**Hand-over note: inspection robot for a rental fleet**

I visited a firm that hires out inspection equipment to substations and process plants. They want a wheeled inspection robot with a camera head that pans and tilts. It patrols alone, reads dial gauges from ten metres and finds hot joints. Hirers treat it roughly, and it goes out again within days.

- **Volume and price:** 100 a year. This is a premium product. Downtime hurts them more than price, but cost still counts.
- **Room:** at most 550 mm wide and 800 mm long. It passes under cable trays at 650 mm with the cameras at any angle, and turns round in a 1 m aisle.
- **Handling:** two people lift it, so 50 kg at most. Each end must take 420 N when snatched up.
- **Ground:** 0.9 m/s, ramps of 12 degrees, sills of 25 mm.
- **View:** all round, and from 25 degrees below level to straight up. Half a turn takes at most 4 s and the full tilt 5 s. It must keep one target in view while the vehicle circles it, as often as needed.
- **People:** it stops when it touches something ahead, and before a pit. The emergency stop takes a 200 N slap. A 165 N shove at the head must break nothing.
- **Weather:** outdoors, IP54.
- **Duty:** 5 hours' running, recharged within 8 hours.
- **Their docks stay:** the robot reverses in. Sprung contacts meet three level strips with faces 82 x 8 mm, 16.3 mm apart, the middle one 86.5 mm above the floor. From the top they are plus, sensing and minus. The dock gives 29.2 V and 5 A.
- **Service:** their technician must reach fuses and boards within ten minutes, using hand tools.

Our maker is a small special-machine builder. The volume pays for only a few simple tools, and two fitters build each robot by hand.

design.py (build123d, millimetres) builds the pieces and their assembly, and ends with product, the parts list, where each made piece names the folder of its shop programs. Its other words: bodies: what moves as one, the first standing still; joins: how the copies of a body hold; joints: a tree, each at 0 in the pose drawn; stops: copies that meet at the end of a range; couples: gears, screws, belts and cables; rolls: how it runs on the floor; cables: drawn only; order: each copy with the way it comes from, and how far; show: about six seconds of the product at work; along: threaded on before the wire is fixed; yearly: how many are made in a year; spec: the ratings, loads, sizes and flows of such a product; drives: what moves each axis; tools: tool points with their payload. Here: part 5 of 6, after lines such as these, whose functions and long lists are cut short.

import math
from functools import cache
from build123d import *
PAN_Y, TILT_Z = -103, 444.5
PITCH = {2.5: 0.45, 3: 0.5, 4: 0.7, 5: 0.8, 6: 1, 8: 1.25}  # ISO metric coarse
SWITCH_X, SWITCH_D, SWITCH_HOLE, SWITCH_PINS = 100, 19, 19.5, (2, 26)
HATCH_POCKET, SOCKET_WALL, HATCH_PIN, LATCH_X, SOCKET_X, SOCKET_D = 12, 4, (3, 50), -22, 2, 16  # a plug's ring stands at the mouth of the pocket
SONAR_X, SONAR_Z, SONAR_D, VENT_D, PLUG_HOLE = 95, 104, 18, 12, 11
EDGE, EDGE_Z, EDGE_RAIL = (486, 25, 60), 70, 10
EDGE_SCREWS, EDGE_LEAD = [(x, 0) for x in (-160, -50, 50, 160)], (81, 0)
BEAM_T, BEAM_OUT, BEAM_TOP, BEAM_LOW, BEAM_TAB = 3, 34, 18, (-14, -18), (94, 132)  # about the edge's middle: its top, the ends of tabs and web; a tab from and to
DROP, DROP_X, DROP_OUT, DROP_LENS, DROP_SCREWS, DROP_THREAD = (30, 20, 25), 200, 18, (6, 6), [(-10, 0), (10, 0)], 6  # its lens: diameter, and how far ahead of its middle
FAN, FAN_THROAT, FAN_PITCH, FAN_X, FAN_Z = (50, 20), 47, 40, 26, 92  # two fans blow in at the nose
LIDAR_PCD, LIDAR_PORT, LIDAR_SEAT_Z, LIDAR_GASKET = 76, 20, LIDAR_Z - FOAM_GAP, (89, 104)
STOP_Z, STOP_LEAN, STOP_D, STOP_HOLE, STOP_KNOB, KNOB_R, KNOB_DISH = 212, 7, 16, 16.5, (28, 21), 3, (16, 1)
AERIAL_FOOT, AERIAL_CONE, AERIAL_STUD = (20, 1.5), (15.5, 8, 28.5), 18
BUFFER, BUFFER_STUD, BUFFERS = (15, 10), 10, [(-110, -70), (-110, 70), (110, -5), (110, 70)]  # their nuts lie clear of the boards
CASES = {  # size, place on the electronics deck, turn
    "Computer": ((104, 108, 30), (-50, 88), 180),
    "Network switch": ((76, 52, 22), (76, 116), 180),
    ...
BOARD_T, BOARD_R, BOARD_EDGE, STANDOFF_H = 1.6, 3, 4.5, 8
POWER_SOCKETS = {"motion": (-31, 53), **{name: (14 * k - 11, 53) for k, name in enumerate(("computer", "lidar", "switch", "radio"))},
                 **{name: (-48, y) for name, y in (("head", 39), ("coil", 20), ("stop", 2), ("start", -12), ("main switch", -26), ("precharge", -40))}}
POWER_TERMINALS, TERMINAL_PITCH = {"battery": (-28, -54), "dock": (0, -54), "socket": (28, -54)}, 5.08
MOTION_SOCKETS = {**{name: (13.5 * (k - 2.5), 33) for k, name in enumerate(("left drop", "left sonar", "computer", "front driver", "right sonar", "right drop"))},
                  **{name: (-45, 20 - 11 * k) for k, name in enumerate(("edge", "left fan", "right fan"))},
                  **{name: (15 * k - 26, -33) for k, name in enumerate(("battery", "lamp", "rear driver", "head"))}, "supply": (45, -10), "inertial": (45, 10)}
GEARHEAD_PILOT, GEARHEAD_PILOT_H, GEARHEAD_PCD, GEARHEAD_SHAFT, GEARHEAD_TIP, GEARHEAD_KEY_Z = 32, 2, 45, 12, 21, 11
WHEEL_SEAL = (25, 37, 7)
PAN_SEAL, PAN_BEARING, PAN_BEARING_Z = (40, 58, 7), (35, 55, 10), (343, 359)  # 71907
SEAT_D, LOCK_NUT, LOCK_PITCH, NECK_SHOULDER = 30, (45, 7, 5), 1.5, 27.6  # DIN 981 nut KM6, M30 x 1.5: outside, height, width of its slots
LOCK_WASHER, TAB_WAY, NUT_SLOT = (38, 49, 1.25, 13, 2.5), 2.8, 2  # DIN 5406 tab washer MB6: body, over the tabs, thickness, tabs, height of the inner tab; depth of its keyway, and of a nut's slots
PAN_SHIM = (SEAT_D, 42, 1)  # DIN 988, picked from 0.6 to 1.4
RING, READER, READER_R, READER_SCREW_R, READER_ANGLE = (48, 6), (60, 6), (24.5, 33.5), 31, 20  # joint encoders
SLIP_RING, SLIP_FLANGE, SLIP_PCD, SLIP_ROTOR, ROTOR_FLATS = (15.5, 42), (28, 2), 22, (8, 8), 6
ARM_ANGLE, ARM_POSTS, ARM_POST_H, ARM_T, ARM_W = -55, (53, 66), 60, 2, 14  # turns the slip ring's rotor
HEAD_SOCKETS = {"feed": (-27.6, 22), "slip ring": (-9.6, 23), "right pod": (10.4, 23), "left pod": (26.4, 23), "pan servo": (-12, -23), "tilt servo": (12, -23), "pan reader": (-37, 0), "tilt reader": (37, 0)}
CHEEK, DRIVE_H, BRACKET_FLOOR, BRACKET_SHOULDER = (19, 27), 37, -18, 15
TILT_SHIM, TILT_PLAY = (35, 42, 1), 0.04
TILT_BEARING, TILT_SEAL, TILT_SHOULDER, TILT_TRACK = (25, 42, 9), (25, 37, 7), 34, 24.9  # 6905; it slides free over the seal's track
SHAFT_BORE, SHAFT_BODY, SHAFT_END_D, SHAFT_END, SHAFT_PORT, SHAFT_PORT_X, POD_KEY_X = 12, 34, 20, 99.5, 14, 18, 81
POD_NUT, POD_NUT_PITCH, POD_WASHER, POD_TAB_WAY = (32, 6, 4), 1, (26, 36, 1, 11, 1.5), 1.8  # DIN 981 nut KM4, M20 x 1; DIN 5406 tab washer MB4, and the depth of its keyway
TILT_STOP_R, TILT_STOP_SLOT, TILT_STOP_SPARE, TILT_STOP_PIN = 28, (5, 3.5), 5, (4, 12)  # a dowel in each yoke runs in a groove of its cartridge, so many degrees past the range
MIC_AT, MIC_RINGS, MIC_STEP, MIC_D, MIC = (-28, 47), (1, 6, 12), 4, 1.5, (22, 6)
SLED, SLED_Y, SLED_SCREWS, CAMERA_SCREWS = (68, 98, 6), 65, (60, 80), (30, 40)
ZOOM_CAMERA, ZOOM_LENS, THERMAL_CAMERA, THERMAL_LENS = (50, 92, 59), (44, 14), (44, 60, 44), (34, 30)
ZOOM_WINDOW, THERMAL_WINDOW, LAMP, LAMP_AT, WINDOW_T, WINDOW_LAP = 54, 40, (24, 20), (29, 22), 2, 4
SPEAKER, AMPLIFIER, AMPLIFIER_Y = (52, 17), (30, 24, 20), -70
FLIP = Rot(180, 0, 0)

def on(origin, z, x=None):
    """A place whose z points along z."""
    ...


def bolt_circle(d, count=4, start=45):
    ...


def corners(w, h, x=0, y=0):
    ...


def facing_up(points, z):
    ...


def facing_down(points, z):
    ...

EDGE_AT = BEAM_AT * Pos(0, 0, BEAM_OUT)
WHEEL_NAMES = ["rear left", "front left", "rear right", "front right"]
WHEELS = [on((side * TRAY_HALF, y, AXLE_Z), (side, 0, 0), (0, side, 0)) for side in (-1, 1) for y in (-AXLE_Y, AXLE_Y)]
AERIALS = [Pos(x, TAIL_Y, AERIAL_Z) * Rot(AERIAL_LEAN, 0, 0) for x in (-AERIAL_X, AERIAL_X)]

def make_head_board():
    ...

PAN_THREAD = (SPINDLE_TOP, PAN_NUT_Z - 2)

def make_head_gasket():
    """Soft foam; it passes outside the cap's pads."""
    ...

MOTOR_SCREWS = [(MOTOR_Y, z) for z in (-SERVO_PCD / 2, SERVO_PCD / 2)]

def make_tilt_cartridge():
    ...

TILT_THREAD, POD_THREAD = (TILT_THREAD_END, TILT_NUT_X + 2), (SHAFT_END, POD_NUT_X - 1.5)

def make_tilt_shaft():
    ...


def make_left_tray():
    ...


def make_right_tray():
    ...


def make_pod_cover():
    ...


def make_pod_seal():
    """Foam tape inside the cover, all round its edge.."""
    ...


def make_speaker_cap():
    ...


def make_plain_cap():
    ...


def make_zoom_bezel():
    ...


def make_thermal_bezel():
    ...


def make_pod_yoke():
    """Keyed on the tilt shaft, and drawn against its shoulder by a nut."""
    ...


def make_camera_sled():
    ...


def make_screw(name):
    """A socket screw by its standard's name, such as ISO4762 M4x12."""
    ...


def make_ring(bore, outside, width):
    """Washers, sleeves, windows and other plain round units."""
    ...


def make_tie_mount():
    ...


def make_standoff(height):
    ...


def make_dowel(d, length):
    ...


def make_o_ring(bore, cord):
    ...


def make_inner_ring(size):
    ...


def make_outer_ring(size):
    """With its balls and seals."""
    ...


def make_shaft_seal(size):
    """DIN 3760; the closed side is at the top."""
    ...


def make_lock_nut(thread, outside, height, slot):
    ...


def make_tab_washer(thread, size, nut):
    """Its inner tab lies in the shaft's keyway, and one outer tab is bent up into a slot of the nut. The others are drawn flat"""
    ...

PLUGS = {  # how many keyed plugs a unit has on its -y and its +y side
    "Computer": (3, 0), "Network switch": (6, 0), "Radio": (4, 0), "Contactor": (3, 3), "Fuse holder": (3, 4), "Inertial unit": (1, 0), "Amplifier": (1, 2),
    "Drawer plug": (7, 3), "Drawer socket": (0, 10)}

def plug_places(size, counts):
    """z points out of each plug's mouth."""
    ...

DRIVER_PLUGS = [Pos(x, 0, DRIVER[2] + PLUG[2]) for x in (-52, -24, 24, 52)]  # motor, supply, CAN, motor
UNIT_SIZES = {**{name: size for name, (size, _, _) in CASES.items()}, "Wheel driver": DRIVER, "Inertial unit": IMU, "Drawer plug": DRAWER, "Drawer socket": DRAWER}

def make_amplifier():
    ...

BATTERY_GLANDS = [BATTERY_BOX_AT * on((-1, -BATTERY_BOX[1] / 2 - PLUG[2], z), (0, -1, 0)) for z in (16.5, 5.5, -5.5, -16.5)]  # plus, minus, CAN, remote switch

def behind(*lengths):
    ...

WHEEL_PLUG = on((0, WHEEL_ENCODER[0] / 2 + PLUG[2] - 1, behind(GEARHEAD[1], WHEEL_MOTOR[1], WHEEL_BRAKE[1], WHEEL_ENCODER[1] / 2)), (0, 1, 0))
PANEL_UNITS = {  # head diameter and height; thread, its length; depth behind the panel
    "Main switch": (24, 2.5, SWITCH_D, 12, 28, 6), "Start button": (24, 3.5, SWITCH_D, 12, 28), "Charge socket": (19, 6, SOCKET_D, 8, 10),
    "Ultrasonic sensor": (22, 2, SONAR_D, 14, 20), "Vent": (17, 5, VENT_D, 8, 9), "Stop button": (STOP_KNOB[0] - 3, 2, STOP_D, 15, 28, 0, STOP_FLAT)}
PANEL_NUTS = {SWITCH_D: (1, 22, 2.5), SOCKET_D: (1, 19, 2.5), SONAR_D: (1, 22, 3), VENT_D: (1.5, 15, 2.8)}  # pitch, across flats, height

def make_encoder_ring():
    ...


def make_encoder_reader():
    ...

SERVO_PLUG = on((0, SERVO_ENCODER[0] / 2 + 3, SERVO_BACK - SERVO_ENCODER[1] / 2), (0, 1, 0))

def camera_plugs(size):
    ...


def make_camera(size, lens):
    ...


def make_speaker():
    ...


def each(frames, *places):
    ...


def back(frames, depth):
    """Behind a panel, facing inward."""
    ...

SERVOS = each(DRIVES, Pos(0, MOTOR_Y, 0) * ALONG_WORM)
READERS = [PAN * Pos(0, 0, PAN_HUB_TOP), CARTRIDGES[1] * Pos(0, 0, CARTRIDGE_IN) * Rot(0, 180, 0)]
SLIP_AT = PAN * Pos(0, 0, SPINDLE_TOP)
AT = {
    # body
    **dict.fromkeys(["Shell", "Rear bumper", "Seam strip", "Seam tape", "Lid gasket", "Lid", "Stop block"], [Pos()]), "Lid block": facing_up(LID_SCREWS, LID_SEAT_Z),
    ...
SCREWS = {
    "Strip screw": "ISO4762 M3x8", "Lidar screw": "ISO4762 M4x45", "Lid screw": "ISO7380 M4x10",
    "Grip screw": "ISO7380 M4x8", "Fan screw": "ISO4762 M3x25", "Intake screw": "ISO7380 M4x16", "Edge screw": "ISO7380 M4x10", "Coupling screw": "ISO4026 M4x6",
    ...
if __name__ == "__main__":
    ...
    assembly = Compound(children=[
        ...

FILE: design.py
        AT["Pan shim"][0] * make_ring(*PAN_SHIM),  # Pan shim-1
        *[at * make_tab_washer(SEAT_D, LOCK_WASHER, LOCK_NUT) for at in AT["Lock washer"]],  # Lock washer
        *[at * make_lock_nut(SEAT_D, *LOCK_NUT) for at in AT["Lock nut"]],  # Lock nut
        *[at * make_encoder_ring() for at in AT["Encoder ring"]],  # Encoder ring
        *[at * make_encoder_reader() for at in AT["Encoder reader"]],  # Encoder reader
        *[at * make_screw(SCREWS["Reader screw"]) for at in AT["Reader screw"]],  # Reader screw
        *[at * make_screw(SCREWS["Base screw"]) for at in AT["Base screw"]],  # Base screw
        *[at * make_screw(SCREWS["Cap screw"]) for at in AT["Cap screw"]],  # Cap screw
        *[at * make_tie_mount() for at in AT["Head tie mount"]],  # Head tie mount
        AT["Head gasket"][0] * make_head_gasket(),  # Head gasket-1
        AT["Head board"][0] * make_head_board(),  # Head board-1
        *[at * make_standoff(STANDOFF_H) for at in AT["Head standoff"]],  # Head standoff
        *[at * make_screw(SCREWS["Head board screw"]) for at in AT["Head board screw"]],  # Head board screw
        AT["Tilt shaft"][0] * make_tilt_shaft(),  # Tilt shaft-1
        *[at * make_tilt_cartridge() for at in AT["Tilt cartridge"]],  # Tilt cartridge
        *[at * make_shaft_seal(TILT_SEAL) for at in AT["Tilt seal"]],  # Tilt seal
        *[at * make_outer_ring(TILT_BEARING) for at in AT["Tilt bearing outer"]],  # Tilt bearing outer
        *[at * make_inner_ring(TILT_BEARING) for at in AT["Tilt bearing inner"]],  # Tilt bearing inner
        *[at * make_ring(*TILT_SHIM) for at in AT["Tilt shim"]],  # Tilt shim
        *[at * make_screw(SCREWS["Cartridge screw"]) for at in AT["Cartridge screw"]],  # Cartridge screw
        AT["Left tray"][0] * make_left_tray(),  # Left tray-1
        AT["Right tray"][0] * make_right_tray(),  # Right tray-1
        *[at * make_pod_cover() for at in AT["Pod cover"]],  # Pod cover
        *[at * make_pod_seal() for at in AT["Pod seal"]],  # Pod seal
        *[at * make_pod_yoke() for at in AT["Pod yoke"]],  # Pod yoke
        *[at * make_o_ring(22, 1.5) for at in AT["Yoke O-ring"]],  # Yoke O-ring
        AT["Speaker cap"][0] * make_speaker_cap(),  # Speaker cap-1
        AT["Plain cap"][0] * make_plain_cap(),  # Plain cap-1
        AT["Zoom bezel"][0] * make_zoom_bezel(),  # Zoom bezel-1
        AT["Thermal bezel"][0] * make_thermal_bezel(),  # Thermal bezel-1
        *[at * make_screw(SCREWS["Yoke screw"]) for at in AT["Yoke screw"]],  # Yoke screw
        *[at * make_tab_washer(SHAFT_END_D, POD_WASHER, POD_NUT) for at in AT["Yoke washer"]],  # Yoke washer
        *[at * make_lock_nut(SHAFT_END_D, *POD_NUT) for at in AT["Yoke nut"]],  # Yoke nut
        *[at * make_dowel(*TILT_STOP_PIN) for at in AT["Stop pin"]],  # Stop pin
        *[at * make_screw(SCREWS["End screw"]) for at in AT["End screw"]],  # End screw
        *[at * make_screw(SCREWS["Cover screw"]) for at in AT["Cover screw"]],  # Cover screw
        *[at * make_camera_sled() for at in AT["Camera sled"]],  # Camera sled
        *[at * make_screw(SCREWS["Sled screw"]) for at in AT["Sled screw"]],  # Sled screw
        *[at * make_screw(SCREWS["Camera screw"]) for at in AT["Camera screw"]],  # Camera screw
        AT["Zoom camera"][0] * make_camera(ZOOM_CAMERA, ZOOM_LENS),  # Zoom camera-1
        AT["Thermal camera"][0] * make_camera(THERMAL_CAMERA, THERMAL_LENS),  # Thermal camera-1
        AT["Zoom window"][0] * make_ring(0, ZOOM_WINDOW, WINDOW_T),  # Zoom window-1
        AT["Thermal window"][0] * make_ring(0, THERMAL_WINDOW, WINDOW_T),  # Thermal window-1
        AT["Lamp"][0] * make_ring(0, *LAMP),  # Lamp-1
        AT["Speaker"][0] * make_speaker(),  # Speaker-1
        AT["Amplifier"][0] * make_amplifier(),  # Amplifier-1
        AT["Microphone"][0] * make_ring(0, *MIC),  # Microphone-1
    ])


# ================================================================ the product
BLUE, BLACK, ANODISED = "#2f74c8 paint", "#1d1d1f paint", "#1d1d1f anodised aluminium"
ALU, SHEET, STAINLESS = "aluminium 6061-T6", "aluminium 5052-H32", "stainless steel 303"


def thread(male, d, start, end, pitch=None):
    return {"male": male, "d": d, "pitch": pitch or PITCH[d], "from": list(start), "to": list(end)}


def holes(size, points, z0, z1):
    return [thread(False, size, (x, y, z0), (x, y, z1)) for x, y in points]


def bought(name, material, finish, grams, **more):
    return {"bought": name, "material": material, "finish": finish, "grams": grams, **more}


def panel_unit(piece, name, material, finish, grams):
    d, length = PANEL_UNITS[piece][2:4]
    return {piece: bought(name, material, finish, grams, threads=[thread(True, d, (0, 0, 0), (0, 0, -length), PANEL_NUTS[d][0])])}


def panel_nut(d):
    pitch, flats, height = PANEL_NUTS[d]
    return bought(f"hex lock nut M{d}x{pitch}", "nickel brass", "nickel", round(0.0085 * height * (0.866 * flats ** 2 - 0.785 * d ** 2), 1), threads=[thread(False, d, (0, 0, 0), (0, 0, height), pitch)])


def standoff(height):
    return bought(f"male-female hexagon standoff M3 x {height} + 6, brass", "brass", "brass", round(0.2 * height + 0.3, 1),
                  threads=[thread(True, 3, (0, 0, 0), (0, 0, -6)), thread(False, 3, (0, 0, height), (0, 0, height - 6))])


MADE = {
    "Shell": ("ABS", BLACK), "Lid": ("ABS", BLUE), "Seam strip": ("ABS", "black plastic"), "Lid block": ("ABS", "black plastic"), "Status lens": ("acrylic", "#10f0e8 plastic"),
    **dict.fromkeys(["Rear bumper", "Dock tray", "Socket box", "Grip", "Hatch", "Intake grille"], ("PA12", BLACK)), **dict.fromkeys(["Stop block", "Fan frame"], ("PA12", "grey plastic")),
    **dict.fromkeys(["Battery pad", "Pedestal gasket", "Lidar gasket", "Head gasket"], ("foam", "black foam")), **dict.fromkeys(["Intake mat", "Outlet mat"], ("felt", "dark grey felt")),
    "Charging strip": ("copper", "nickel"), "Grip clamp": (SHEET, "aluminium"), "Lidar mount": (ALU, "aluminium"),
    "Coupling hub": ("alloy steel 42CrMo4", "blackened steel"), "Coupling disc": ("phosphor bronze", "bronze"), "Pan spacer": (STAINLESS, "stainless steel"),
    "Tray": (SHEET, "aluminium"), "Bridge": (SHEET, "aluminium"), "Cradle": (SHEET, "aluminium"), "Deck": (SHEET, "aluminium"), "Crossbar": (SHEET, "aluminium"), "Edge beam": (SHEET, BLACK),
    "Power board": ("FR4", "green"), "Motion board": ("FR4", "green"), "Head board": ("FR4", "green"),
    "Bearing housing": (ALU, ANODISED), "Axle": ("alloy steel 42CrMo4", "blackened steel"), "Bearing spacer": (STAINLESS, "stainless steel"), "Hub": (STAINLESS, "stainless steel"),
    "Rim": (ALU, "#2b2b2d paint"), "Tyre": ("rubber NR", "black rubber"), "Centre cap": (ALU, "aluminium"),
    "Pedestal": ("aluminium A356", BLACK), "Spindle": (STAINLESS, "stainless steel"), "Neck ring": (STAINLESS, "stainless steel"), "Pan hub": (ALU, ANODISED),
    "Slip ring arm": ("stainless steel 304", "stainless steel"), "Head base": (ALU, ANODISED), "Head housing": ("aluminium 6063-T6", BLUE), "Head cap": (ALU, ANODISED),
    "Drive bracket": (ALU, "aluminium"), "Bearing retainer": ("stainless steel 304", "stainless steel"), "Worm shaft": ("alloy steel 42CrMo4", "steel"), "Clutch plate": ("stainless steel 304", "stainless steel"),
    "Pan gear": ("brass C360", "brass"), "Tilt gear": ("brass C360", "brass"), "Pan pinion": (STAINLESS, "stainless steel"), "Tilt pinion": (STAINLESS, "stainless steel"),
    "Tilt shaft": (STAINLESS, "stainless steel"), "Tilt cartridge": (ALU, ANODISED), "Pod yoke": (ALU, ANODISED), "Pod cover": (SHEET, BLUE), "Camera sled": (SHEET, "aluminium"),
    **dict.fromkeys(["Left tray", "Right tray", "Speaker cap", "Plain cap", "Zoom bezel", "Thermal bezel"], (ALU, ANODISED))}
GEARMOTOR = "brushless planetary gear motor 24 V 100 W 3000 rpm, 30:1 gearbox, 8 N m, with spring brake and encoder"
SERVO_NAME, LIDAR_NAME = "dc servo motor 24 V 20 W 2900 rpm, 0.066 N m, with encoder", "16-line lidar 12 V 9 W, Ethernet, IP67"
SLIP_NAME, ENCODER_NAME = "capsule slip ring 15.5 mm, 18 ways 2 A, 100 Mbit Ethernet", "magnetic encoder ring and reader 48, bore 30, absolute 17 bit, 5 V"
STOP_NAME = "emergency stop button 16 mm, 28 mm head, twist release, 2 NC, 5 A, IP65"
WORM_SET = "worm gear set, module 1, 60:1, 38 between centres: hardened and ground worm, bore 8; throated bronze wheel, bore 30"
AERIAL_NAME = "collinear whip aerial 5.8 GHz, M8 through-hole foot, with coaxial lead and MMCX plug"
WEATHER_SCREWS = ["Floor screw", "Intake screw", "Beam screw", "Edge screw", "Drop sensor screw", "Housing screw", "Wheel bolt", "Axle screw", "Neck screw", "Base screw", "Cap screw", "Bracket screw", "Cartridge screw", "Cover screw"]  # their locker seals the threads too
PIECES = {
    **{name: {"folder": name.lower().replace(" ", "_"), "material": material, "finish": finish} for name, (material, finish) in MADE.items()},
    **{name: {"bought": size} for name, size in SCREWS.items()},  # locked with thread locker; near ABS, with a nylon patch
    **{name: {"bought": SCREWS[name], "material": "stainless steel 304", "finish": "stainless steel"} for name in WEATHER_SCREWS},
    **{name: {"bought": size} for name, size in {
        **dict.fromkeys(["Lid insert", "Grip insert", "Intake insert"], "INSERT M4x6"), "Fan insert": "INSERT M3x4", "Floor nut": "CLINCH M4", "Crossbar nut": "CLINCH M4",
        **dict.fromkeys(["Wall nut", "Pad nut", "Beam nut"], "CLINCH M5"),
        "Bridge rest": "STANDOFF M4x8", "Aerial nut": "ISO4035 M8", "Deck nut": "ISO10511 M4", "Pedestal dowel": "ISO2338 4x10", "Lidar dowel": "ISO2338 4x10", "Bracket dowel": "ISO2338 4x16",
        "Stop pin": "ISO2338 4x12", "Cap O-ring": "ORING 40x1.5", "Yoke O-ring": "ORING 22x1.5"}.items()},
    "Worm": bought(WORM_SET, "case-hardened steel", "steel", 33), "Worm wheel": bought(WORM_SET, "phosphor bronze", "bronze", 187),
    "Worm pin": bought("spring pin ISO8752 2.5 x 12", "spring steel", "blackened steel", 0.3), "Worm shim": bought("shim ring DIN988 13 x 19 x 0.2", "steel", "steel", 0.2),
    "Diamond pin": bought("diamond locating pin, press-fit shank 4 x 6, relieved head 3.96 x 4", "hardened steel", "steel", 0.8),
    "Clutch spring": bought("clutch disc spring 50 x 30.5 x 1.5, 3.1 high", "spring steel", "blackened steel", 14),
    "Flange seal": bought("V-ring seal VA 80, nitrile", "rubber NBR", "black rubber", 12),
    "Aerial base": bought(AERIAL_NAME, "brass and PTFE", "chrome", 30, threads=[thread(True, 8, (0, 0, 0), (0, 0, -AERIAL_STUD))]),
    "Whip": bought(AERIAL_NAME, "stainless steel", "stainless steel", 10), "Aerial ball": bought(AERIAL_NAME, "brass", "chrome", 6),
    "Aerial spacer": bought("round spacer M8 x 6, bore 8.4, outside 16, aluminium", "aluminium", "aluminium", 2.4),
    "Aerial washer": bought("penny washer 8.4 x 30 x 1.5", "steel", "zinc steel", 7.7),
    **{name: bought("large washer ISO7093 M5, 15 x 1.2", "stainless steel 304", "stainless steel", 1.5) for name in ("Floor washer", "Beam washer")},
    "Fan": bought("axial fan 50 x 50 x 20, 12 V 2.4 W, 33 m3/h, 130 Pa, IP55", "PBT-GF30", "black plastic", 35),
    "Safety edge": bought("safety edge 486 x 25 x 60 on its rail, sensing to its ends, 35 mm overtravel, 8k2 end resistor, IP67", "rubber EPDM and aluminium", "black rubber", 450, threads=holes(4, EDGE_SCREWS, 0, EDGE_RAIL)),
    "Amplifier": bought("potted class-D audio amplifier module 12 V, 3 W into 8 ohm, line input", "ABS", "black plastic", 18),
    **{f"{joint} bearing {ring}": bought(name, "bearing steel", "steel", round(grams * share, 1))
       for joint, name, grams in (("Wheel", "ball bearing 6003-2RS C3, 17 x 35 x 10", 39), ("Worm", "BEARING 698", 7), ("Pan", "angular contact ball bearing 71907, 35 x 55 x 10", 75), ("Tilt", "ball bearing 6905-2RS, 25 x 42 x 9", 42))
       for ring, share in (("outer", 0.65), ("inner", 0.35))},
    **{f"{joint} seal": bought("rotary shaft seal {} x {} x {}, type A, nbr".format(*size), "rubber NBR", "black rubber", 8) for joint, size in (("Wheel", WHEEL_SEAL), ("Pan", PAN_SEAL), ("Tilt", TILT_SEAL))},

    "Aerial seal": bought("bonded seal M8, 8.7 x 14 x 1, nitrile", "stainless steel 304", "stainless steel", 0.5),  # both are drawn tightened, lip and ring as one
    "Screw seal": bought("bonded seal M5, 5.7 x 9 x 1, nitrile", "stainless steel 304", "stainless steel", 0.2),
    "Hatch pin": bought("stainless hinge pin 3 x 50", "stainless steel 304", "stainless steel", 2.8), "Contact sleeve": bought("round spacer M3 x 4, bore 3.2, outside 5, brass", "brass", "tin", 0.4),
    "Pedestal grommet": bought("push-in rubber grommet for a 40 mm hole, 40 x 32, 5 mm panel", "rubber", "black rubber", 6),
    "Lidar grommet": bought("push-in rubber grommet for a 20 mm hole, 20 x 15, 5 mm panel", "rubber", "black rubber", 2.5),
    "Nose grommet": bought("push-in rubber grommet for an 8 mm hole, 8 x 3, 3 mm panel", "rubber EPDM", "black rubber", 0.5),
    **{f"Drawer {half}": bought(f"blind-mate drawer connector, {half}: 24 contacts 5 A, 3 shielded Ethernet and 2 coaxial inserts{more}", "PBT-GF30", "black plastic", 55)
       for half, more in (("plug", ""), ("socket", ", floating 3 mm each way"))},
    **{name: bought("self-adhesive tie mount 12 x 12 with cable tie 2.5 x 100", "PA6", "black plastic", 0.5) for name in ("Tie mount", "Head tie mount")},
    "Circlip": bought("bore circlip DIN 472 35 x 1.5", "spring steel", "blackened steel", 3.5, flexible=True),
    **{name: bought("parallel key DIN6885 A 4 x 4 x 16", "steel C45", "steel", 2) for name in ("Gearhead key", "Shaft key")}, "Hub key": bought("parallel key DIN6885 A 5 x 5 x 16", "steel C45", "steel", 3),
    "Axle washer": bought("thick flat washer M6, 6.4 x 18 x 3", "stainless steel 304", "stainless steel", 5.3),
    "Lock nut": bought("slotted shaft nut KM6 DIN 981, M30x1.5", "steel", "steel", 43, threads=[thread(False, SEAT_D, (0, 0, 0), (0, 0, LOCK_NUT[1]), LOCK_PITCH)]),
    "Yoke nut": bought("slotted shaft nut KM4 DIN 981, M20x1", "steel", "steel", 20, threads=[thread(False, SHAFT_END_D, (0, 0, 0), (0, 0, POD_NUT[1]), POD_NUT_PITCH)]),
    "Lock washer": bought("tab washer MB6 DIN 5406, 30 x 49 x 1.25", "steel", "steel", 7.8), "Yoke washer": bought("tab washer MB4 DIN 5406, 20 x 36 x 1", "steel", "steel", 3.5),
    "Pan shim": bought("shim ring 30 x 42 x 1, steel, DIN 988", "steel", "steel", 5.3), "Tilt shim": bought("bearing shim ring 35 x 42 x 1, steel", "steel", "steel", 3.3),
    "Deck standoff": standoff(STANDOFF_H), "Head standoff": standoff(STANDOFF_H), "Arm post": standoff(ARM_POST_H),
    "Buffer": bought("rubber buffer mount 15 x 10 M4, stud 10 mm and tapped hole", "rubber NR and steel", "black rubber", 7,
                     threads=holes(4, [(0, 0)], 0, 4.5) + [thread(True, 4, (0, 0, BUFFER[1]), (0, 0, BUFFER[1] + BUFFER_STUD))]),
    "Gearhead": bought(GEARMOTOR, "steel", "steel", 800, threads=holes(4, bolt_circle(GEARHEAD_PCD, start=0), behind(), behind(10))), "Gearhead shaft": bought(GEARMOTOR, "steel", "steel", 35),
    "Wheel motor": bought(GEARMOTOR, "steel and copper", "black steel", 470), "Wheel brake": bought(GEARMOTOR, "steel", "steel", 180), "Wheel encoder": bought(GEARMOTOR, "PBT-GF30", "black plastic", 25),
    "Servo": bought(SERVO_NAME, "steel and copper", "black steel", 215, threads=holes(3, [(0, z) for _, z in MOTOR_SCREWS], CHEEK[0], CHEEK[0] - 6)), "Servo shaft": bought(SERVO_NAME, "steel", "steel", 4),
    "Slip ring": bought(SLIP_NAME, "PBT-GF30", "black plastic", 18), "Slip ring rotor": bought(SLIP_NAME, "PBT-GF30", "black plastic", 3),
    "Encoder ring": bought(ENCODER_NAME, "steel", "steel", 50), "Encoder reader": bought(ENCODER_NAME, "PBT-GF30", "black plastic", 4),
    "Battery": bought("lithium iron phosphate battery pack 25.6 V 30 Ah, with protection board, thermistor, 40 A fuse, CAN, remote switch input and plugged leads", "cells in a steel case", "dark blue paint", 7000),
    "Wheel driver": bought("dual brushless servo driver 24 V, 2 x 15 A, CAN, two-channel safe torque off, forward limit input, two brake outputs", "aluminium", "black paint", 280),
    "Computer": bought("fanless industrial computer 12 V 25 W, RS-232, wake on LAN", "aluminium", "aluminium", 550), "Network switch": bought("five-port Ethernet switch 12 V 3 W", "steel", "grey paint", 130),
    "Radio": bought("5.8 GHz wireless bridge 12 V 5 W, two aerial ports", "aluminium", "aluminium", 100),
    "Contactor": bought("safety contactor 60 A, 24 V coil, with mirror contact and return bar", "PBT-GF30", "black plastic", 110), "Fuse holder": bought("fuse block with 30 A, 10 A and 1 A fuses and return bar", "PBT-GF30", "black plastic", 40),
    "Inertial unit": bought("inertial measuring unit 5 V, serial", "aluminium", "red paint", 25),
    "Lidar": bought(LIDAR_NAME, "aluminium and glass", "gloss black", 640, threads=holes(4, bolt_circle(LIDAR_PCD), 0, 9)), "Lidar cap": bought(LIDAR_NAME, "aluminium", BLUE, 200),
    **panel_unit("Main switch", "rotary main switch 19 mm, three poles of 5 A, IP65", "stainless steel 304", "stainless steel", 35),
    **panel_unit("Start button", "panel push button 19 mm, momentary, 5 A, IP65", "stainless steel 304", "stainless steel", 25),
    **panel_unit("Charge socket", "circular charging socket 16 mm, 2 poles, 10 A, IP67", "nickel brass", "nickel", 12),
    **panel_unit("Ultrasonic sensor", "ultrasonic range sensor M18, 5 V, IP67", "PBT-GF30", "black plastic", 15),
    "Drop sensor": bought("optical distance sensor 30 x 20 x 25, 12 V 0.6 W, output 20 mA at 20 mm to 4 mA at 160 mm, IP67", "PBT-GF30", "black plastic", 25, threads=holes(3, DROP_SCREWS, 0, -DROP_THREAD)),
    **panel_unit("Vent", "membrane pressure vent M12x1.5, IP67", "PA6", "black plastic", 2),
    **panel_unit("Stop button", STOP_NAME, "nickel brass", "chrome", 22), "Stop knob": bought(STOP_NAME, "PA6", "black plastic", 8),
    "Switch nut": panel_nut(SWITCH_D), "Socket nut": panel_nut(SOCKET_D), "Stop nut": panel_nut(STOP_D), "Sensor nut": panel_nut(SONAR_D), "Vent nut": panel_nut(VENT_D),
    "Pod seal": bought("self-adhesive soft closed-cell foam sealing tape 3 x 3", "foam", "black foam", 1.2),
    "Lid gasket": bought("self-adhesive EPDM sponge seal, D profile 5 x 4.2", "foam", "black foam", 14), "Seam tape": bought("closed-cell acrylic foam bonding tape 12 x 3", "foam", "grey foam", 45),
    "Blanking plug": bought("blind grommet for an 11 mm hole, 3 mm panel", "rubber EPDM", "black rubber", 0.4),
    "Status lamp": bought("LED light bar module 12 V 0.5 W, cyan", "PC", "white plastic", 3), "Push latch": bought("magnetic push latch 10 x 40, drill-in, 14 mm travel", "acetal (POM) and magnet", "black plastic", 4.7),
    "Striker": bought("steel strike disc 15 x 1.5", "steel", "zinc steel", 1.9), "Ring terminal": bought("ring terminal M3, 2.5 mm2", "copper", "tin", 1),
    "Zoom camera": bought("network zoom block camera 1080p, 30 x, 12 V 6 W, with line in and out", "aluminium and glass", "black paint", 330, threads=holes(3, corners(*CAMERA_SCREWS), 0, 6)),
    "Thermal camera": bought("network thermal camera 256 x 192, 12 V 3 W", "aluminium and germanium", "black paint", 190, threads=holes(3, corners(*CAMERA_SCREWS), 0, 6)),
    "Zoom window": bought("coated glass window 54 x 2", "glass", "clear", 11), "Thermal window": bought("germanium window 40 x 2", "germanium", "dark grey glass", 13),
    "Lamp": bought("sealed LED spot lamp 24 mm with driver, 12 V 3 W", "aluminium and glass", "aluminium", 18), "Speaker": bought("waterproof loudspeaker 52 mm, 8 ohm 3 W", "steel", "black paint", 40),
    "Microphone": bought("waterproof microphone module 22 mm", "ABS", "black plastic", 3),
}
PIECES["Spindle"]["threads"], PIECES["Tilt shaft"]["threads"] = ([thread(True, SEAT_D, (0, 0, a), (0, 0, b), LOCK_PITCH)] for a, b in (PAN_THREAD, TILT_THREAD))
PIECES["Tilt shaft"]["threads"] += [thread(True, SHAFT_END_D, *((0, 0, way * x) for x in POD_THREAD), POD_NUT_PITCH) for way in (-1, 1)]


def copies(*pieces, part=0, of=1):
    """The copies of these pieces; with of, only that share of each which belongs to one wheel, drive or pod."""
    return [f"{piece}-{k + 1}" for piece in pieces for n in [len(AT[piece]) // of] for k in range(part * n, (part + 1) * n)]


def pairs(piece, other, how):
    """Each copy of a piece is joined to the copy of the other that it belongs to."""
    return [[name, f"{other}-{k * len(AT[other]) // len(AT[piece]) + 1}", how] for k, name in enumerate(copies(piece))]


def heading(copy, way=(0, 0, 1)):
    """A direction of the piece, as its copy stands."""
    piece, _, k = copy.rpartition("-")
    at = AT[piece][int(k) - 1]
    return [round(v, 4) + 0.0 for v in (at * Pos(*way)).position - at.position]


def put(names, travel=0, way=1):
    """Copies come in along their own z (way -1: against it); those that come the same way share a step."""
    names, steps = [names] if isinstance(names, str) else names, {}
    for name in names:
        piece = name.rpartition("-")[0]
        steps.setdefault((tuple(heading(name, (0, 0, way))), travel or float(SCREWS[piece].split("x")[1]) + 3), []).append(name)
    return [{"put": group, "from": list(direction), "travel": far} for (direction, far), group in steps.items()]


def reach_in(names, travel, *path):
    """Copies that go in under an overhang. From their places outward: along their own z, then by the other moves."""
    return [{"put": step["put"], "path": [[v * travel for v in step["from"]], *map(list, path)]} for step in put(names, travel)]


def bearing(joint, k, travel, way=1):
    return [{"put": [f"{joint} bearing outer-{k}", f"{joint} bearing inner-{k}"], "from": heading(f"{joint} bearing outer-{k}", (0, 0, way)), "travel": travel}]


def built(name, first, *steps):
    """A group that is put together aside."""
    return [{"group": name, "steps": [{"put": [first] if isinstance(first, str) else first}, *(step for some in steps for step in some)]}]


def bring(name, *path):
    return [{"put": ["@" + name], "path": [list(move) for move in path]}]


def along(copy, travel, way=(0, 0, 1)):
    return [v * travel for v in heading(copy, way)]


def wheel_drive(k):
    n, own = k + 1, lambda *pieces: copies(*pieces, part=k, of=4)
    return [
        *built(f"gearmotor {n}", own("Gearhead", "Gearhead shaft", "Wheel motor", "Wheel brake", "Wheel encoder"), put(own("Gearhead key"), 6), put(own("Coupling hub"), 22), put(own("Coupling screw"), 9)),
        *bring(f"gearmotor {n}", along(f"Gearhead-{n}", -30), (0, 0, 150)), *put(own("Gearhead screw")), *put(own("Coupling disc"), 10),
        *built(f"axle {n}", f"Bearing housing-{n}", bearing("Wheel", 2 * n - 1, 40), put(own("Bearing spacer"), 30), bearing("Wheel", 2 * n, 22), put(own("Circlip"), 12),
               put(own("Axle"), 85, -1), put(own("Hub key"), 4), put(own("Wheel seal"), 22), put(own("Hub"), 25), put(own("Axle washer"), 5), put(own("Axle screw")), put(own("Flange seal"), 16, -1)),
        *bring(f"axle {n}", along(f"Axle-{n}", 40)), *put(own("Screw seal"), 5), *put(own("Housing screw"))]


def wheel(k):
    n, own = k + 1, lambda *pieces: copies(*pieces, part=k, of=4)
    return [*built(f"wheel {n}", f"Rim-{n}", put(own("Tyre"), 70)), *bring(f"wheel {n}", along(f"Rim-{n}", 70)), *put(own("Wheel bolt")),
            *built(f"cap {n}", f"Centre cap-{n}", put(own("Cap O-ring"), 5, -1)), *bring(f"cap {n}", along(f"Rim-{n}", 10))]


def worm_drive(k, axis):
    n, own = k + 1, lambda *pieces: copies(*pieces, part=k, of=2)
    return built(
        f"{axis} drive".lower(), f"Drive bracket-{n}",
        built(f"{axis} worm".lower(), own("Worm shaft"), put(own("Worm"), 42, -1), put(own("Worm pin"), 15), bearing("Worm", 2 * n, 24), bearing("Worm", 2 * n - 1, 10, -1)),
        bring(f"{axis} worm".lower(), along(f"Worm-{n}", -70)), put(own("Worm shim"), 5, -1), put(own("Bearing retainer"), 5, -1), put(own("Retainer screw")),
        built(f"{axis} motor".lower(), own("Servo", "Servo shaft"), put(f"{axis} pinion-1", 10)), bring(f"{axis} motor".lower(), along(f"Servo-{n}", -75)), put(own("Servo screw")),
        put(f"{axis} gear-1", 15), put(own("Gear set screw")))


def pod(k, tray, cap, bezel, camera, fittings):
    n, own = k + 1, lambda *pieces: copies(*pieces, part=k, of=2)
    return [*built(f"pod {n}", tray, put([cap, bezel], 15, -1), put(own("End screw")), *fittings,
                   built(f"camera {n}", camera, put(own("Camera sled"), 5, -1), put(own("Camera screw"))), bring(f"camera {n}", (0, -25, 0), (0, 0, 90)), put(own("Sled screw")),
                   [{"put": own("Pod yoke"), "from": [0, 0, 1], "travel": 85}], put(own("Yoke screw")), put(own("Stop pin"), 10, -1)),
            *put(own("Yoke O-ring"), 33), *put(own("Shaft key"), 5), *bring(f"pod {n}", along(f"Pod yoke-{n}", 40)), *put(own("Yoke washer"), 10), *put(own("Yoke nut"), 8),
            *built(f"cover {n}", f"Pod cover-{n}", put(own("Pod seal"), 90, -1)), *bring(f"cover {n}", (0, 0, 90)), *put(own("Cover screw"))]


def cartridge(k, *more):
    n, own = k + 1, lambda *pieces: copies(*pieces, part=k, of=2)
    return [*built(f"cartridge {n}", f"Tilt cartridge-{n}", put(own("Tilt seal"), 10), put(own("Tilt shim"), 12, -1), *more), *bring(f"cartridge {n}", along(f"Tilt cartridge-{n}", 62)), *put(own("Cartridge screw"))]


HEAD_ORDER = built(
    "head", "Pedestal-1", put(copies("Pedestal dowel"), 10, -1), put("Spindle-1", 10), put(copies("Spindle screw")), put("Neck ring-1", 75), put(copies("Neck screw")),
    built("pan base", "Head base-1",
          built("pan hub", "Pan hub-1", bearing("Pan", 1, 20, -1), put("Pan seal-1", 10), put("Pan spacer-1", 20), bearing("Pan", 2, 12), put("Encoder reader-1", 8), put(copies("Reader screw", part=0, of=2))),
          bring("pan hub", (0, 0, 15)), put(copies("Pan hub screw")), put(copies("Arm post"), 8)),
    bring("pan base", (0, 0, 70)), put("Encoder ring-1", 35), put("Pan shim-1", 29), put("Clutch plate-1", 28), put("Worm wheel-1", 26), put("Clutch plate-2", 16),
    put("Clutch spring-1", 14, -1), put("Lock washer-1", 12), put("Lock nut-1", 12),
    [{"put": ["Slip ring-1", "Slip ring rotor-1"], "from": [0, 0, 1], "travel": 45}], put(copies("Slip ring screw")), put("Slip ring arm-1", 8), put(copies("Arm screw")),
    worm_drive(0, "Pan"), bring("pan drive", (0, 30, 0)), put(copies("Bracket dowel", part=0, of=2), 24, -1), put(copies("Bracket screw", part=0, of=2)),
    built("housing", "Head housing-1", put("Vent-1", 12), put("Vent nut-1", 8), put(copies("Head tie mount"), 10), worm_drive(1, "Tilt"), bring("tilt drive", (0, 0, 100)),
          put(copies("Bracket dowel", part=1, of=2), 18, -1), put(copies("Bracket screw", part=1, of=2)),
          built("tilt shaft", "Tilt shaft-1", put("Clutch plate-4", 93, -1), put("Worm wheel-2", 91, -1), put("Clutch plate-3", 81, -1), put("Clutch spring-2", 79, -1), put("Lock washer-2", 76), put("Lock nut-2", 75),
                put("Encoder ring-2", 62, -1), bearing("Tilt", 1, 56), bearing("Tilt", 2, 56)),
          bring("tilt shaft", (0, 3, 0), (165, 0, 0)), cartridge(0), cartridge(1, put("Encoder reader-2", 8), put(copies("Reader screw", part=1, of=2)))),
    bring("housing", (0, 0, 75)), put(copies("Base screw")), put("Head gasket-1", 5),
    built("head cap", "Head cap-1", put(copies("Head standoff"), 8), put("Head board-1", 5), put(copies("Head board screw"))), bring("head cap", (0, 0, 20)), put(copies("Cap screw")),
    pod(0, "Left tray-1", "Speaker cap-1", "Zoom bezel-1", "Zoom camera-1", [put("Speaker-1", 15), put("Zoom window-1", 18), put("Microphone-1", 12), put("Amplifier-1", 12)]),
    pod(1, "Right tray-1", "Plain cap-1", "Thermal bezel-1", "Thermal camera-1", [put("Thermal window-1", 18), put("Lamp-1", 18), put("Vent-2", 12), put("Vent nut-2", 15)]))

ORDER = [
    {"put": ["Shell-1"]}, {"put": ["Rear bumper-1"], "from": [0, -1, 0], "travel": 30}, *put("Status lens-1", 5), *put("Status lamp-1", 5, -1), *put("Outlet mat-1", 10),
    *put(copies("Main switch", "Start button", "Ultrasonic sensor"), 32), *put(copies("Switch nut", "Sensor nut"), 28), *put(copies("Nose grommet"), 8),
    *(step for n in (1, 2) for step in built(f"grip {n}", f"Grip-{n}", put(copies("Grip insert", part=n - 1, of=2), 8)) + bring(f"grip {n}", along(f"Grip-{n}", 40))),
    *put(copies("Grip clamp"), 35, -1), *put(copies("Grip screw")),
    *built("fans", "Fan frame-1", put(copies("Fan insert", "Intake insert"), 8), put(copies("Fan"), 5), put(copies("Fan screw"))), *bring("fans", along("Fan frame-1", -45), (0, 0, 130)),
    *put("Intake mat-1", 10), *put("Intake grille-1", 10), *put(copies("Intake screw")),
    *built("guard", "Edge beam-1", put(copies("Beam nut"), 4), put("Safety edge-1", 10), put(copies("Edge screw")), put(copies("Drop sensor"), 35, -1), put(copies("Drop sensor screw"))),
    *bring("guard", along("Edge beam-1", 40)), *(step for piece in ("Beam washer", "Beam screw") for step in reach_in(copies(piece), 45, (0, 0, 150))),
    *built("contacts", "Dock tray-1", put(copies("Charging strip"), 12), put(copies("Contact sleeve"), 6, -1), put(copies("Ring terminal"), 5), put(copies("Strip screw"))), *bring("contacts", along("Charging strip-1", -60), (0, 0, 150)),
    *built("tray", "Tray-1", put(copies("Floor nut", "Wall nut", "Pad nut", "Crossbar nut"), 4), put(copies("Bridge rest"), 10, -1)), *bring("tray", (0, 0, 165)), *put(copies("Floor washer"), 8), *put(copies("Floor screw")),
    *built("socket box", "Socket box-1", put("Charge socket-1", 32), put("Socket nut-1", 15), put("Push latch-1", 50),
           built("hatch", "Hatch-1", put("Striker-1", 3, -1)), bring("hatch", along("Hatch-1", 15)), put("Hatch pin-1", 60)),
    *bring("socket box", along("Hatch-1", -6), (0, 0, 10), (0, 30, 0), (0, 0, 130)),
    *(step for k in range(4) for step in wheel_drive(k)),
    *put(copies("Wheel driver"), 155), *put(copies("Driver screw")), *put("Battery-1", 155), *put("Battery pad-1", 10),
    *built("cradle", "Cradle-1", put(copies("Buffer"), 5), put(copies("Buffer screw"))), *bring("cradle", (0, 0, 155)), *put(copies("Cradle screw")),
    *put("Deck-1", 50), *put(copies("Deck nut"), 12), *put(copies(*CASES), 45), *put(copies("Case screw")), *put(copies("Deck standoff"), 8),
    *put(copies("Power board", "Motion board"), 10), *put(copies("Board screw")),
    *built("crossbar", "Crossbar-1", put("Drawer socket-1", 5), put(copies("Drawer screw", part=0, of=2))), *bring("crossbar", (0, 0, 75)), *reach_in(copies("Crossbar screw"), 25, (0, 25, 0), (0, 0, 80)),
    *built("seam", "Seam strip-1", put("Seam tape-1", 25, -1), put("Lid gasket-1", 10)), *bring("seam", (0, 0, 45)),
    *built("top", "Lid-1", put(copies("Lid block", "Stop block"), 25, -1), put(copies("Lid insert"), 8),
           *(built(f"aerial {n}", [f"Aerial base-{n}", f"Whip-{n}", f"Aerial ball-{n}"], put(f"Aerial seal-{n}", 20, -1)) + bring(f"aerial {n}", along(f"Aerial base-{n}", 22)) for n in (1, 2)),
           put(copies("Aerial spacer"), 16), put(copies("Aerial washer"), 10), put(copies("Aerial nut"), 10),
           [{"put": ["Stop button-1", "Stop knob-1"], "from": heading("Stop button-1"), "travel": 32}], put("Stop nut-1", 24),
           built("bridge", "Bridge-1", put(copies("Pedestal grommet", "Lidar grommet", "Tie mount"), 10),
                 built("lidar mount", "Lidar mount-1", put(copies("Lidar dowel", "Diamond pin"), 8)), bring("lidar mount", (0, 0, 10))), bring("bridge", (0, 0, -70)), put(copies("Lid screw")),
           put("Inertial unit-1", 5), put(copies("Inertial unit screw")), put("Drawer plug-1", 5), put(copies("Drawer screw", part=1, of=2)),
           put("Lidar gasket-1", 8), [{"put": ["Lidar-1", "Lidar cap-1"], "from": [0, 0, 1], "travel": 15}], put(copies("Lidar screw")), put("Pedestal gasket-1", 8),
           HEAD_ORDER, bring("head", (0, 0, 40)), put(copies("Pedestal screw"))),
    *bring("top", (0, 0, 60)), *put(copies("Side screw"), 25), *put(copies("Blanking plug"), 8),  # the top mates its connector, comes to rest on its four standoffs, and is then screwed
    *(step for k in range(4) for step in wheel(k))]

TURNING = ("Tyre", "Rim", "Centre cap", "Cap O-ring", "Wheel bolt", "Hub", "Hub key", "Axle", "Axle washer", "Axle screw", "Bearing spacer", "Wheel bearing inner", "Gearhead shaft", "Gearhead key",
           "Coupling hub", "Coupling screw", "Coupling disc")
BODIES = {
    "chassis": ["Tray-1"],
    **{f"{name} wheel": copies(*TURNING, part=k, of=4) for k, name in enumerate(WHEEL_NAMES)},
    "head": copies("Head base", "Head housing", "Head cap", "Head gasket", "Head tie mount", "Head board", "Head standoff", "Head board screw", "Base screw", "Cap screw", "Pan hub", "Pan hub screw", "Pan seal",
                   "Pan bearing outer", "Slip ring rotor", "Slip ring arm", "Arm post", "Arm screw", "Drive bracket", "Bracket screw", "Bracket dowel", "Worm bearing outer", "Worm shim", "Bearing retainer", "Retainer screw",
                   "Servo", "Servo screw", "Encoder reader", "Reader screw", "Tilt cartridge", "Cartridge screw", "Tilt seal", "Tilt shim", "Tilt bearing outer") + ["Vent-1", "Vent nut-1"],
    "pods": copies("Tilt shaft", "Tilt bearing inner", "Left tray", "Right tray", "Pod cover", "Pod seal", "Pod yoke", "Yoke O-ring", "Speaker cap", "Plain cap", "Zoom bezel", "Thermal bezel", "Yoke screw", "Yoke washer", "Yoke nut", "Stop pin", "Shaft key",
                   "End screw", "Cover screw", "Camera sled", "Sled screw", "Camera screw", "Zoom camera", "Thermal camera", "Zoom window", "Thermal window", "Lamp", "Speaker", "Microphone", "Amplifier")
            + copies("Worm wheel", "Clutch plate", "Clutch spring", "Lock washer", "Lock nut", "Encoder ring", "Vent", "Vent nut", part=1, of=2),
    **{f"{axis.lower()} worm": copies("Worm", "Worm shaft", "Worm pin", "Worm bearing inner", "Gear set screw", part=k, of=2) + [f"{axis} gear-1"] for k, axis in enumerate(("Pan", "Tilt"))},
    **{f"{axis.lower()} rotor": [f"Servo shaft-{k + 1}", f"{axis} pinion-1"] for k, axis in enumerate(("Pan", "Tilt"))},
    "hatch": ["Hatch-1", "Striker-1"]}


def hinge(name, carrier, body, at, axis, **more):
    return {"name": name, "type": "hinge", "on": carrier, "moves": body, "at": [round(v, 3) for v in at.position], "axis": list(axis), **more}


# ================================================================ cables
BEND = 3.5  # radius of a bend in cable diameters


def lead(d, colour, start, end, *way, body="chassis", then=None):
    """A cable from one plug to another. way: the straight length at the start, the corners between, the straight length at the end.
    then: the body that carries its end, and from which corner on."""
    ends = [at * Pos(0, 0, length) for at, length in ((start, way[0]), (end, way[-1]))]
    points = [start.position, ends[0].position, *map(Vector, way[1:-1]), ends[1].position, end.position]
    runs = [(b - a).normalized() for a, b in zip(points, points[1:])]
    through = [(0, points[0], runs[0])]
    for k, (corner, come, go) in enumerate(zip(points[1:], runs, runs[1:]), 1):
        turn = come.get_angle(go)
        if turn > 2:
            axis, steps = Axis((0, 0, 0), come.cross(go)), math.ceil(turn / 30)
            outward = come.cross(axis.direction) * BEND * d
            centre = corner - come * BEND * d * math.tan(math.radians(turn / 2)) - outward
            through += [(k, centre + outward.rotate(axis, turn * n / steps), come.rotate(axis, turn * n / steps)) for n in range(steps + 1)]
    through = [p for p, q in zip(through, [*through[1:], (0, points[-1])]) if (p[1] - q[1]).length > 1] + [(len(points), points[-1], runs[-1])]
    return {"d": d, "finish": colour + " rubber",
            "through": [[then[0] if then and k >= then[1] else body, [round(v, 2) for v in p], [round(v, 3) for v in run]] for k, p, run in through]}


def two_cores(d, *words, **more):
    """A red and a black core side by side, in the room of one cable."""
    through, cores, side = lead(d, "", *words, **more)["through"], ([], []), Vector(1, 1, 1)
    for body, point, run in through:
        side = (side - Vector(run) * side.dot(Vector(run))).normalized()
        for core, way in zip(cores, (1, -1)):
            core.append([body, [round(v, 2) for v in Vector(point) + side * way * d / 4], run])
    return [{"d": d / 2, "finish": colour + " rubber", "through": core} for colour, core in zip(("red", "black"), cores)]


def unit_plugs(name):
    return each(AT[name], *plug_places(UNIT_SIZES[name], PLUGS[name]))


def tail(piece, k=0):
    """The back of a panel unit."""
    return AT[piece][k] * Pos(0, 0, -PANEL_UNITS[piece][4]) * FLIP


def sockets(board, places):
    return {name: AT[board][0] * Pos(*at, BOARD_T) for name, at in places.items()}


def terminal(name, pole=0):
    """The wire entry of a screw terminal on the power board."""
    x, y = POWER_TERMINALS[name]
    return AT["Power board"][0] * on((x + pole * TERMINAL_PITCH, y, BOARD_T + 3), (0, -1, 0))


POWER, MOTION, ON_HEAD = sockets("Power board", POWER_SOCKETS), sockets("Motion board", MOTION_SOCKETS), sockets("Head board", HEAD_SOCKETS)
FUSE, CONTACTOR, COMPUTER, NETWORK, RADIO, INERTIAL = map(unit_plugs, ("Fuse holder", "Contactor", "Computer", "Network switch", "Radio", "Inertial unit"))
ABOVE, BELOW = unit_plugs("Drawer plug"), unit_plugs("Drawer socket")
DROP_OUTLETS = [at * on((side * DROP[0] / 2, 0, -DROP[2] / 2), (side, 0, 0)) for at, side in zip(AT["Drop sensor"], (1, -1))]
PACK, DRIVERS, MOTORS = each(AT["Battery"], *BATTERY_GLANDS), each(AT["Wheel driver"], *DRIVER_PLUGS), each(WHEELS, WHEEL_PLUG)
CONTACTS, STUDS = each(AT["Ring terminal"], on((14, 0, 2.3), (1, 0, 0))), back(AERIALS, AERIAL_STUD)
LIDAR_OUT = each(AT["Lidar"], *facing_down([(0, -2.6), (0, 2.6)], -10))
RING_FIXED, RING_TURNING = each([SLIP_AT], *facing_down(bolt_circle(8), SLIP_FLANGE[1] - SLIP_RING[1])), each([SLIP_AT], *facing_up([(-1.6, 0), (1.6, 0)], SLIP_FLANGE[1] + SLIP_ROTOR[1]))
SERVO_OUT, READER_OUT = each(SERVOS, SERVO_PLUG), each(READERS, on((0, -READER_R[1], READER[1] / 2), (0, -1, 0)))
ZOOM, THERMAL = each(AT["Zoom camera"], *camera_plugs(ZOOM_CAMERA)), each(AT["Thermal camera"], *camera_plugs(THERMAL_CAMERA))
AMPLIFIED, LINE_IN, AMPLIFIER_FEED = each(AT["Amplifier"], *plug_places(AMPLIFIER, PLUGS["Amplifier"]))
FAN_OUT, EDGE_OUT = each(AT["Fan"], Pos(0, -(FAN[0] + FAN_THROAT) / 4, FAN[1])), back([EDGE_AT * Pos(*EDGE_LEAD)], BEAM_T + 2)[0]

# Rails
#   25.6 V, 30 A   battery (40 A fuse of its own) > 30 A fuse > contactor > two drivers, 10 A rated and 20 A peak each.
#   25.6 V, 6.5 A  battery > 10 A fuse > power board: 7.5 A fuse, main switch (two poles of 5 A), then the four rails below.
#   12 V, 3 A      first converter > computer.
#   12 V, 3 A      second converter > motion board (fans, lamp, sensors; it makes 5 V and 3.3 V), lidar, network switch, radio.
#   25.6 V, 1 A    1.5 A fuse > slip ring > head board's 12 V converter for cameras, amplifier and lamp (then 5 V and 3.3 V). Three ways of the ring carry the return.
#   25.6 V, 2.5 A  3 A fuse > stop button's first contact > two force-guided relays in series > first channel of both drivers' safe torque off, the watchdog's switch,
#                  and on two ways of the slip ring the two H-bridges, which limit pan to 1.4 A and tilt to 0.8 A.
#   25.6 V, 0.8 A  watchdog's switch > contactor's coil, second channel of the safe torque off, and precharge: 47 ohm PTC > 1 A fuse in the fuse block > contactor's load side.
#   29.2 V, 5 A    charging strips or socket > two diodes each and a 7.5 A fuse on the power board > battery.
#   The main switch's third pole is the battery's remote switch: when it is off the pack takes charge but gives none, and the fuse block is dead.
# Stop
#   Stop button: either contact drops both relays, and with them all six drives and the precharge; the spring brakes close. So does lifting the top, which parts the button's loop.
#   Freeing the button starts nothing: the start button pulls the relays in, and only if both of them and the contactor have opened.
#   Safety edge, drop sensors: comparators pull the drivers' forward limit, and the controller, which reads the same sensors, commands a stop too.
#   Nothing latches: pan and tilt work on, and the robot backs off by itself. If it still runs forward, or the controller hangs, the watchdog cuts torque and contactor.
#   Speed: 0.3 m/s while lidar or sonars see anything within 1 m. It then stops in 21 mm (50 ms, friction 0.8), inside the edge's 35; from 0.9 m/s, the limit on the level, in 97, inside the drop sensors' 137. The limit is 0.7 downhill and 0.1 in reverse.
# Loads
#   wheel motors, brakes, encoders   one hybrid cable each to the driver of their axle; the drivers take CAN, safe torque off and forward limit from the motion board.
#   pan and tilt servos, encoders    one cable each to their H-bridge on the head board; the joint encoders to its SPI inputs.
#   cameras                          power and Ethernet through the tilt shaft, head board, slip ring and drawer connector to the network switch.
#   speaker, microphone              the zoom camera's line output > amplifier > speaker; the microphone on its input.
#   lamp                             a transistor of the head board.
#   fans, status lamp                transistors of the motion board.
#   sonars, drop sensors, safety edge, inertial unit, computer (RS-232)   inputs of the motion board.
#   aerials                          their own coaxial leads to the drawer connector, and two more from there to the radio.
# Waiting on the dock, the motion board switches lidar and head off, and the computer sleeps. Radio and network switch stay on, so a call wakes it; 10 W of the 146 go to that.
# The leads of the head's cap are long enough to tip it open.
# A cable of several cores is drawn as one, and so are the bundles of the slip ring
TO_PODS = dict(body="head", then=("pods", 3))
CABLES = [
    # from the top to the drawer plug
    lead(2.5, "grey", INERTIAL[0], ABOVE[0], 5, (-43, -74, 192), (-43, -163, 192), 2),
    lead(2.5, "grey", RING_FIXED[1], ABOVE[1], 170, 12),  # CAN of the head
    lead(3, "black", RING_FIXED[2], ABOVE[2], 170, 2),  # feeds of the head
    lead(4.5, "blue", RING_FIXED[3], ABOVE[3], 171, 2),  # Ethernet of the thermal camera
    lead(4.5, "blue", RING_FIXED[0], ABOVE[4], 167, 72),  # Ethernet of the zoom camera
    lead(3, "black", LIDAR_OUT[0], ABOVE[5], 37, (34, 77, 192), (34, 44, 192), (108, -12, 192), (108, -138, 192), (36, -182, 190), 5),  # 12 V
    lead(4.5, "blue", LIDAR_OUT[1], ABOVE[6], 39, (50, 71, 192), (50, 42, 192), (122, -10, 192), (122, -141, 192), 11),  # Ethernet
    lead(2.5, "brown", STUDS[0], ABOVE[7], 10, 8),  # coaxial leads of the aerials
    lead(2.5, "brown", STUDS[1], ABOVE[9], 10, 8),
    lead(3, "yellow", tail("Stop button"), ABOVE[8], 22, 6),
    # from the drawer socket to the deck
    lead(2.5, "grey", BELOW[0], MOTION["head"], 3, (-49, -129, 193), 14),
    lead(2.5, "grey", BELOW[1], MOTION["inertial"], 3, (-35, -132, 192), 14),
    lead(2.5, "brown", BELOW[2], RADIO[0], 3, (-18, -101, 191), 4),
    lead(2.5, "brown", BELOW[3], RADIO[1], 3, (-11, -146, 187), (4, -54, 185), 5),
    lead(3, "black", BELOW[4], POWER["head"], 3, (-3, -177, 176), (8, -52, 187), 13),
    lead(3, "yellow", BELOW[5], POWER["stop"], 3, (4, -161, 179), 17),
    lead(3, "black", BELOW[6], POWER["lidar"], 4, (47, -121, 193), (64, -40, 193), 13),
    lead(4.5, "blue", BELOW[7], NETWORK[4], 3, (26, -92, 182), (27, 146, 185), 67),  # Ethernet of the thermal camera
    lead(4.5, "blue", BELOW[8], NETWORK[3], 8, (25, -97, 188), (13, 96, 176), 95),  # of the zoom camera
    lead(4.5, "blue", BELOW[9], NETWORK[2], 48, (95, -64, 182), (105, 150, 191), 66),  # of the lidar
    # in the chassis
    lead(5, "red", PACK[0], FUSE[0], 25, 97),  # battery plus
    lead(5, "black", PACK[1], FUSE[1], 11, 75),  # battery minus
    lead(5, "red", FUSE[6], CONTACTOR[3], 7, (-128, -21, 207), 15),  # fused plus
    lead(5, "black", FUSE[5], CONTACTOR[4], 44, 17),  # return
    lead(5, "red", CONTACTOR[0], FUSE[2], 13, (-105, -248, 156), 3),  # load side to the 1 A fuse, as thick as the feed
    lead(2.5, "red", FUSE[4], POWER["precharge"], 9, (-73, -94, 179), (-2, -100, 190), 23),
    lead(6, "black", DRIVERS[0], MOTORS[0], 59, 23),  # wheel motors
    lead(6, "black", DRIVERS[4], MOTORS[1], 59, 23),
    lead(6, "black", DRIVERS[3], MOTORS[2], 59, 23),
    lead(6, "black", DRIVERS[7], MOTORS[3], 59, 23),
    lead(7, "orange", CONTACTOR[1], DRIVERS[1], 12, 45),  # rear driver, two cores
    lead(7, "orange", CONTACTOR[2], DRIVERS[5], 17, (77, -270, 165), (6, -121, 170), (12, 139, 170), 18),  # front driver, two cores
    lead(4.5, "blue", COMPUTER[0], NETWORK[5], 19, 17),  # Ethernet
    lead(4.5, "blue", RADIO[3], NETWORK[0], 74, (115, 21, 183), (134, 150, 186), 80),  # Ethernet
    lead(4, "black", FUSE[3], terminal("battery"), 9, (-101, -88, 160), (-24, -97, 163), (16, -148, 160), 22),  # feed of the power board, and charging
    lead(4, "black", tail("Charge socket"), terminal("socket"), 7, 10),
    lead(3, "red", CONTACTS[2], terminal("dock", -1), 28, 15),  # charging strips: plus, sense, minus
    lead(3, "yellow", CONTACTS[1], terminal("dock"), 8, 10),
    lead(3, "black", CONTACTS[0], terminal("dock", 1), 9, 11),
    lead(3, "black", POWER["coil"], CONTACTOR[5], 20, 8),  # coil and mirror contact
    lead(4, "black", POWER["main switch"], tail("Main switch"), 21, (-43, -186, 180), 8),
    lead(2.5, "grey", PACK[3], tail("Main switch") * Pos(4.5, 0), 2, (-120, -175, 68), 9),  # the battery's remote switch
    lead(3, "black", POWER["computer"], COMPUTER[1], 20, (46, 55, 186), (9, 161, 161), 13),
    lead(3, "black", POWER["switch"], NETWORK[1], 16, (91, 147, 190), 45),
    lead(3, "black", POWER["radio"], RADIO[2], 38, 7),
    lead(3.5, "black", POWER["motion"], MOTION["supply"], 12, (26, -27, 189), 17),
    lead(2.5, "grey", MOTION["computer"], COMPUTER[2], 24, (-78, 159, 190), 11),
    lead(2.5, "grey", MOTION["battery"], PACK[2], 25, (-137, -64, 156), (-137, -74, 99), 7),
    lead(2.5, "grey", MOTION["rear driver"], DRIVERS[2], 22, (-64, -143, 165), 6),
    lead(2.5, "grey", MOTION["front driver"], DRIVERS[6], 24, (-9, 148, 190), 5),
    lead(2.5, "grey", MOTION["left sonar"], tail("Ultrasonic sensor"), 26, (-95, 160, 190), 17),
    lead(2.5, "grey", MOTION["right sonar"], tail("Ultrasonic sensor", 1), 23, (15, 144, 190), 5),
    lead(2.5, "grey", MOTION["left drop"], DROP_OUTLETS[0], 17, (-105, 147, 160), (-81, 267, 55), (-81, 283, 55), 9),
    lead(2.5, "grey", MOTION["right drop"], DROP_OUTLETS[1], 24, (12, 117, 189), (81, 266, 55), (81, 283, 55), 4),
    lead(2.5, "grey", MOTION["edge"], EDGE_OUT, 16, (-110, 142, 164), 42),
    *two_cores(2.5, MOTION["left fan"], FAN_OUT[1], 20, (-105, 142, 165), 8),
    *two_cores(2.5, MOTION["right fan"], FAN_OUT[0], 21, (-104, 143, 188), 6),
    lead(2.5, "grey", POWER["start"], tail("Start button"), 11, (19, -108, 191), 6),
    *two_cores(2.5, MOTION["lamp"], back(AT["Status lamp"], 5)[0], 15, (-53, -221, 185), 5),
    # in the head
    lead(3, "black", RING_TURNING[0], ON_HEAD["feed"], 13, (-2, -69, 424), (-19, -63, 417), (-34, -62, 419), (-32, -63, 440), 14, body="head"),
    lead(3, "blue", RING_TURNING[1], ON_HEAD["slip ring"], 13, (2, -66, 424), (2, -62, 446), 13, body="head"),
    lead(3.5, "black", ON_HEAD["pan servo"], SERVO_OUT[0], 15, (22, -27, 439), (23, -31, 420), (-30, -30, 420), 9, body="head"),
    lead(3.5, "black", ON_HEAD["tilt servo"], SERVO_OUT[1], 12, (49, -20, 380), (49, -75, 380), (42, -143, 390), 10, body="head"),
    lead(2.5, "grey", ON_HEAD["pan reader"], READER_OUT[0], 12, (-38, -16, 442), (-38, -16, 429), (-49, -85, 380), (-49, -142, 380), 12, body="head"),
    lead(2.5, "grey", ON_HEAD["tilt reader"], READER_OUT[1], 56, (44, -18, 421), (44, -18, 438), 44, body="head"),
    lead(3.5, "black", ON_HEAD["left pod"], ZOOM[0], 63, (24, PAN_Y + 2, 414), (24, PAN_Y + 2, TILT_Z + 1), 13, **TO_PODS),  # a free loop, then up into the tilt shaft
    lead(3.5, "black", ON_HEAD["right pod"], THERMAL[0], 63, (12, PAN_Y - 2, 414), (12, PAN_Y - 2, TILT_Z + 1), 29, **TO_PODS),

    *two_cores(2.5, ON_HEAD["left pod"] * Pos(-4, 0), AMPLIFIER_FEED, 59, (20, PAN_Y + 2, 418), *((x, PAN_Y + 2, TILT_Z - 2.5) for x in (20, -110)), 12, **TO_PODS),
    *two_cores(2.5, ON_HEAD["right pod"] * Pos(5, 0), AT["Lamp"][0] * Pos(0, 0, LAMP[1]), 59, (16, PAN_Y - 2, 418), *((x, PAN_Y - 2, TILT_Z - 2.5) for x in (16, 146)), 20, **TO_PODS),
    lead(2.5, "grey", ZOOM[1], LINE_IN, 15, 15, body="pods"),
    *two_cores(2, AMPLIFIED, AT["Speaker"][0] * Pos(0, 0, SPEAKER[1]), 8, 17, body="pods"),
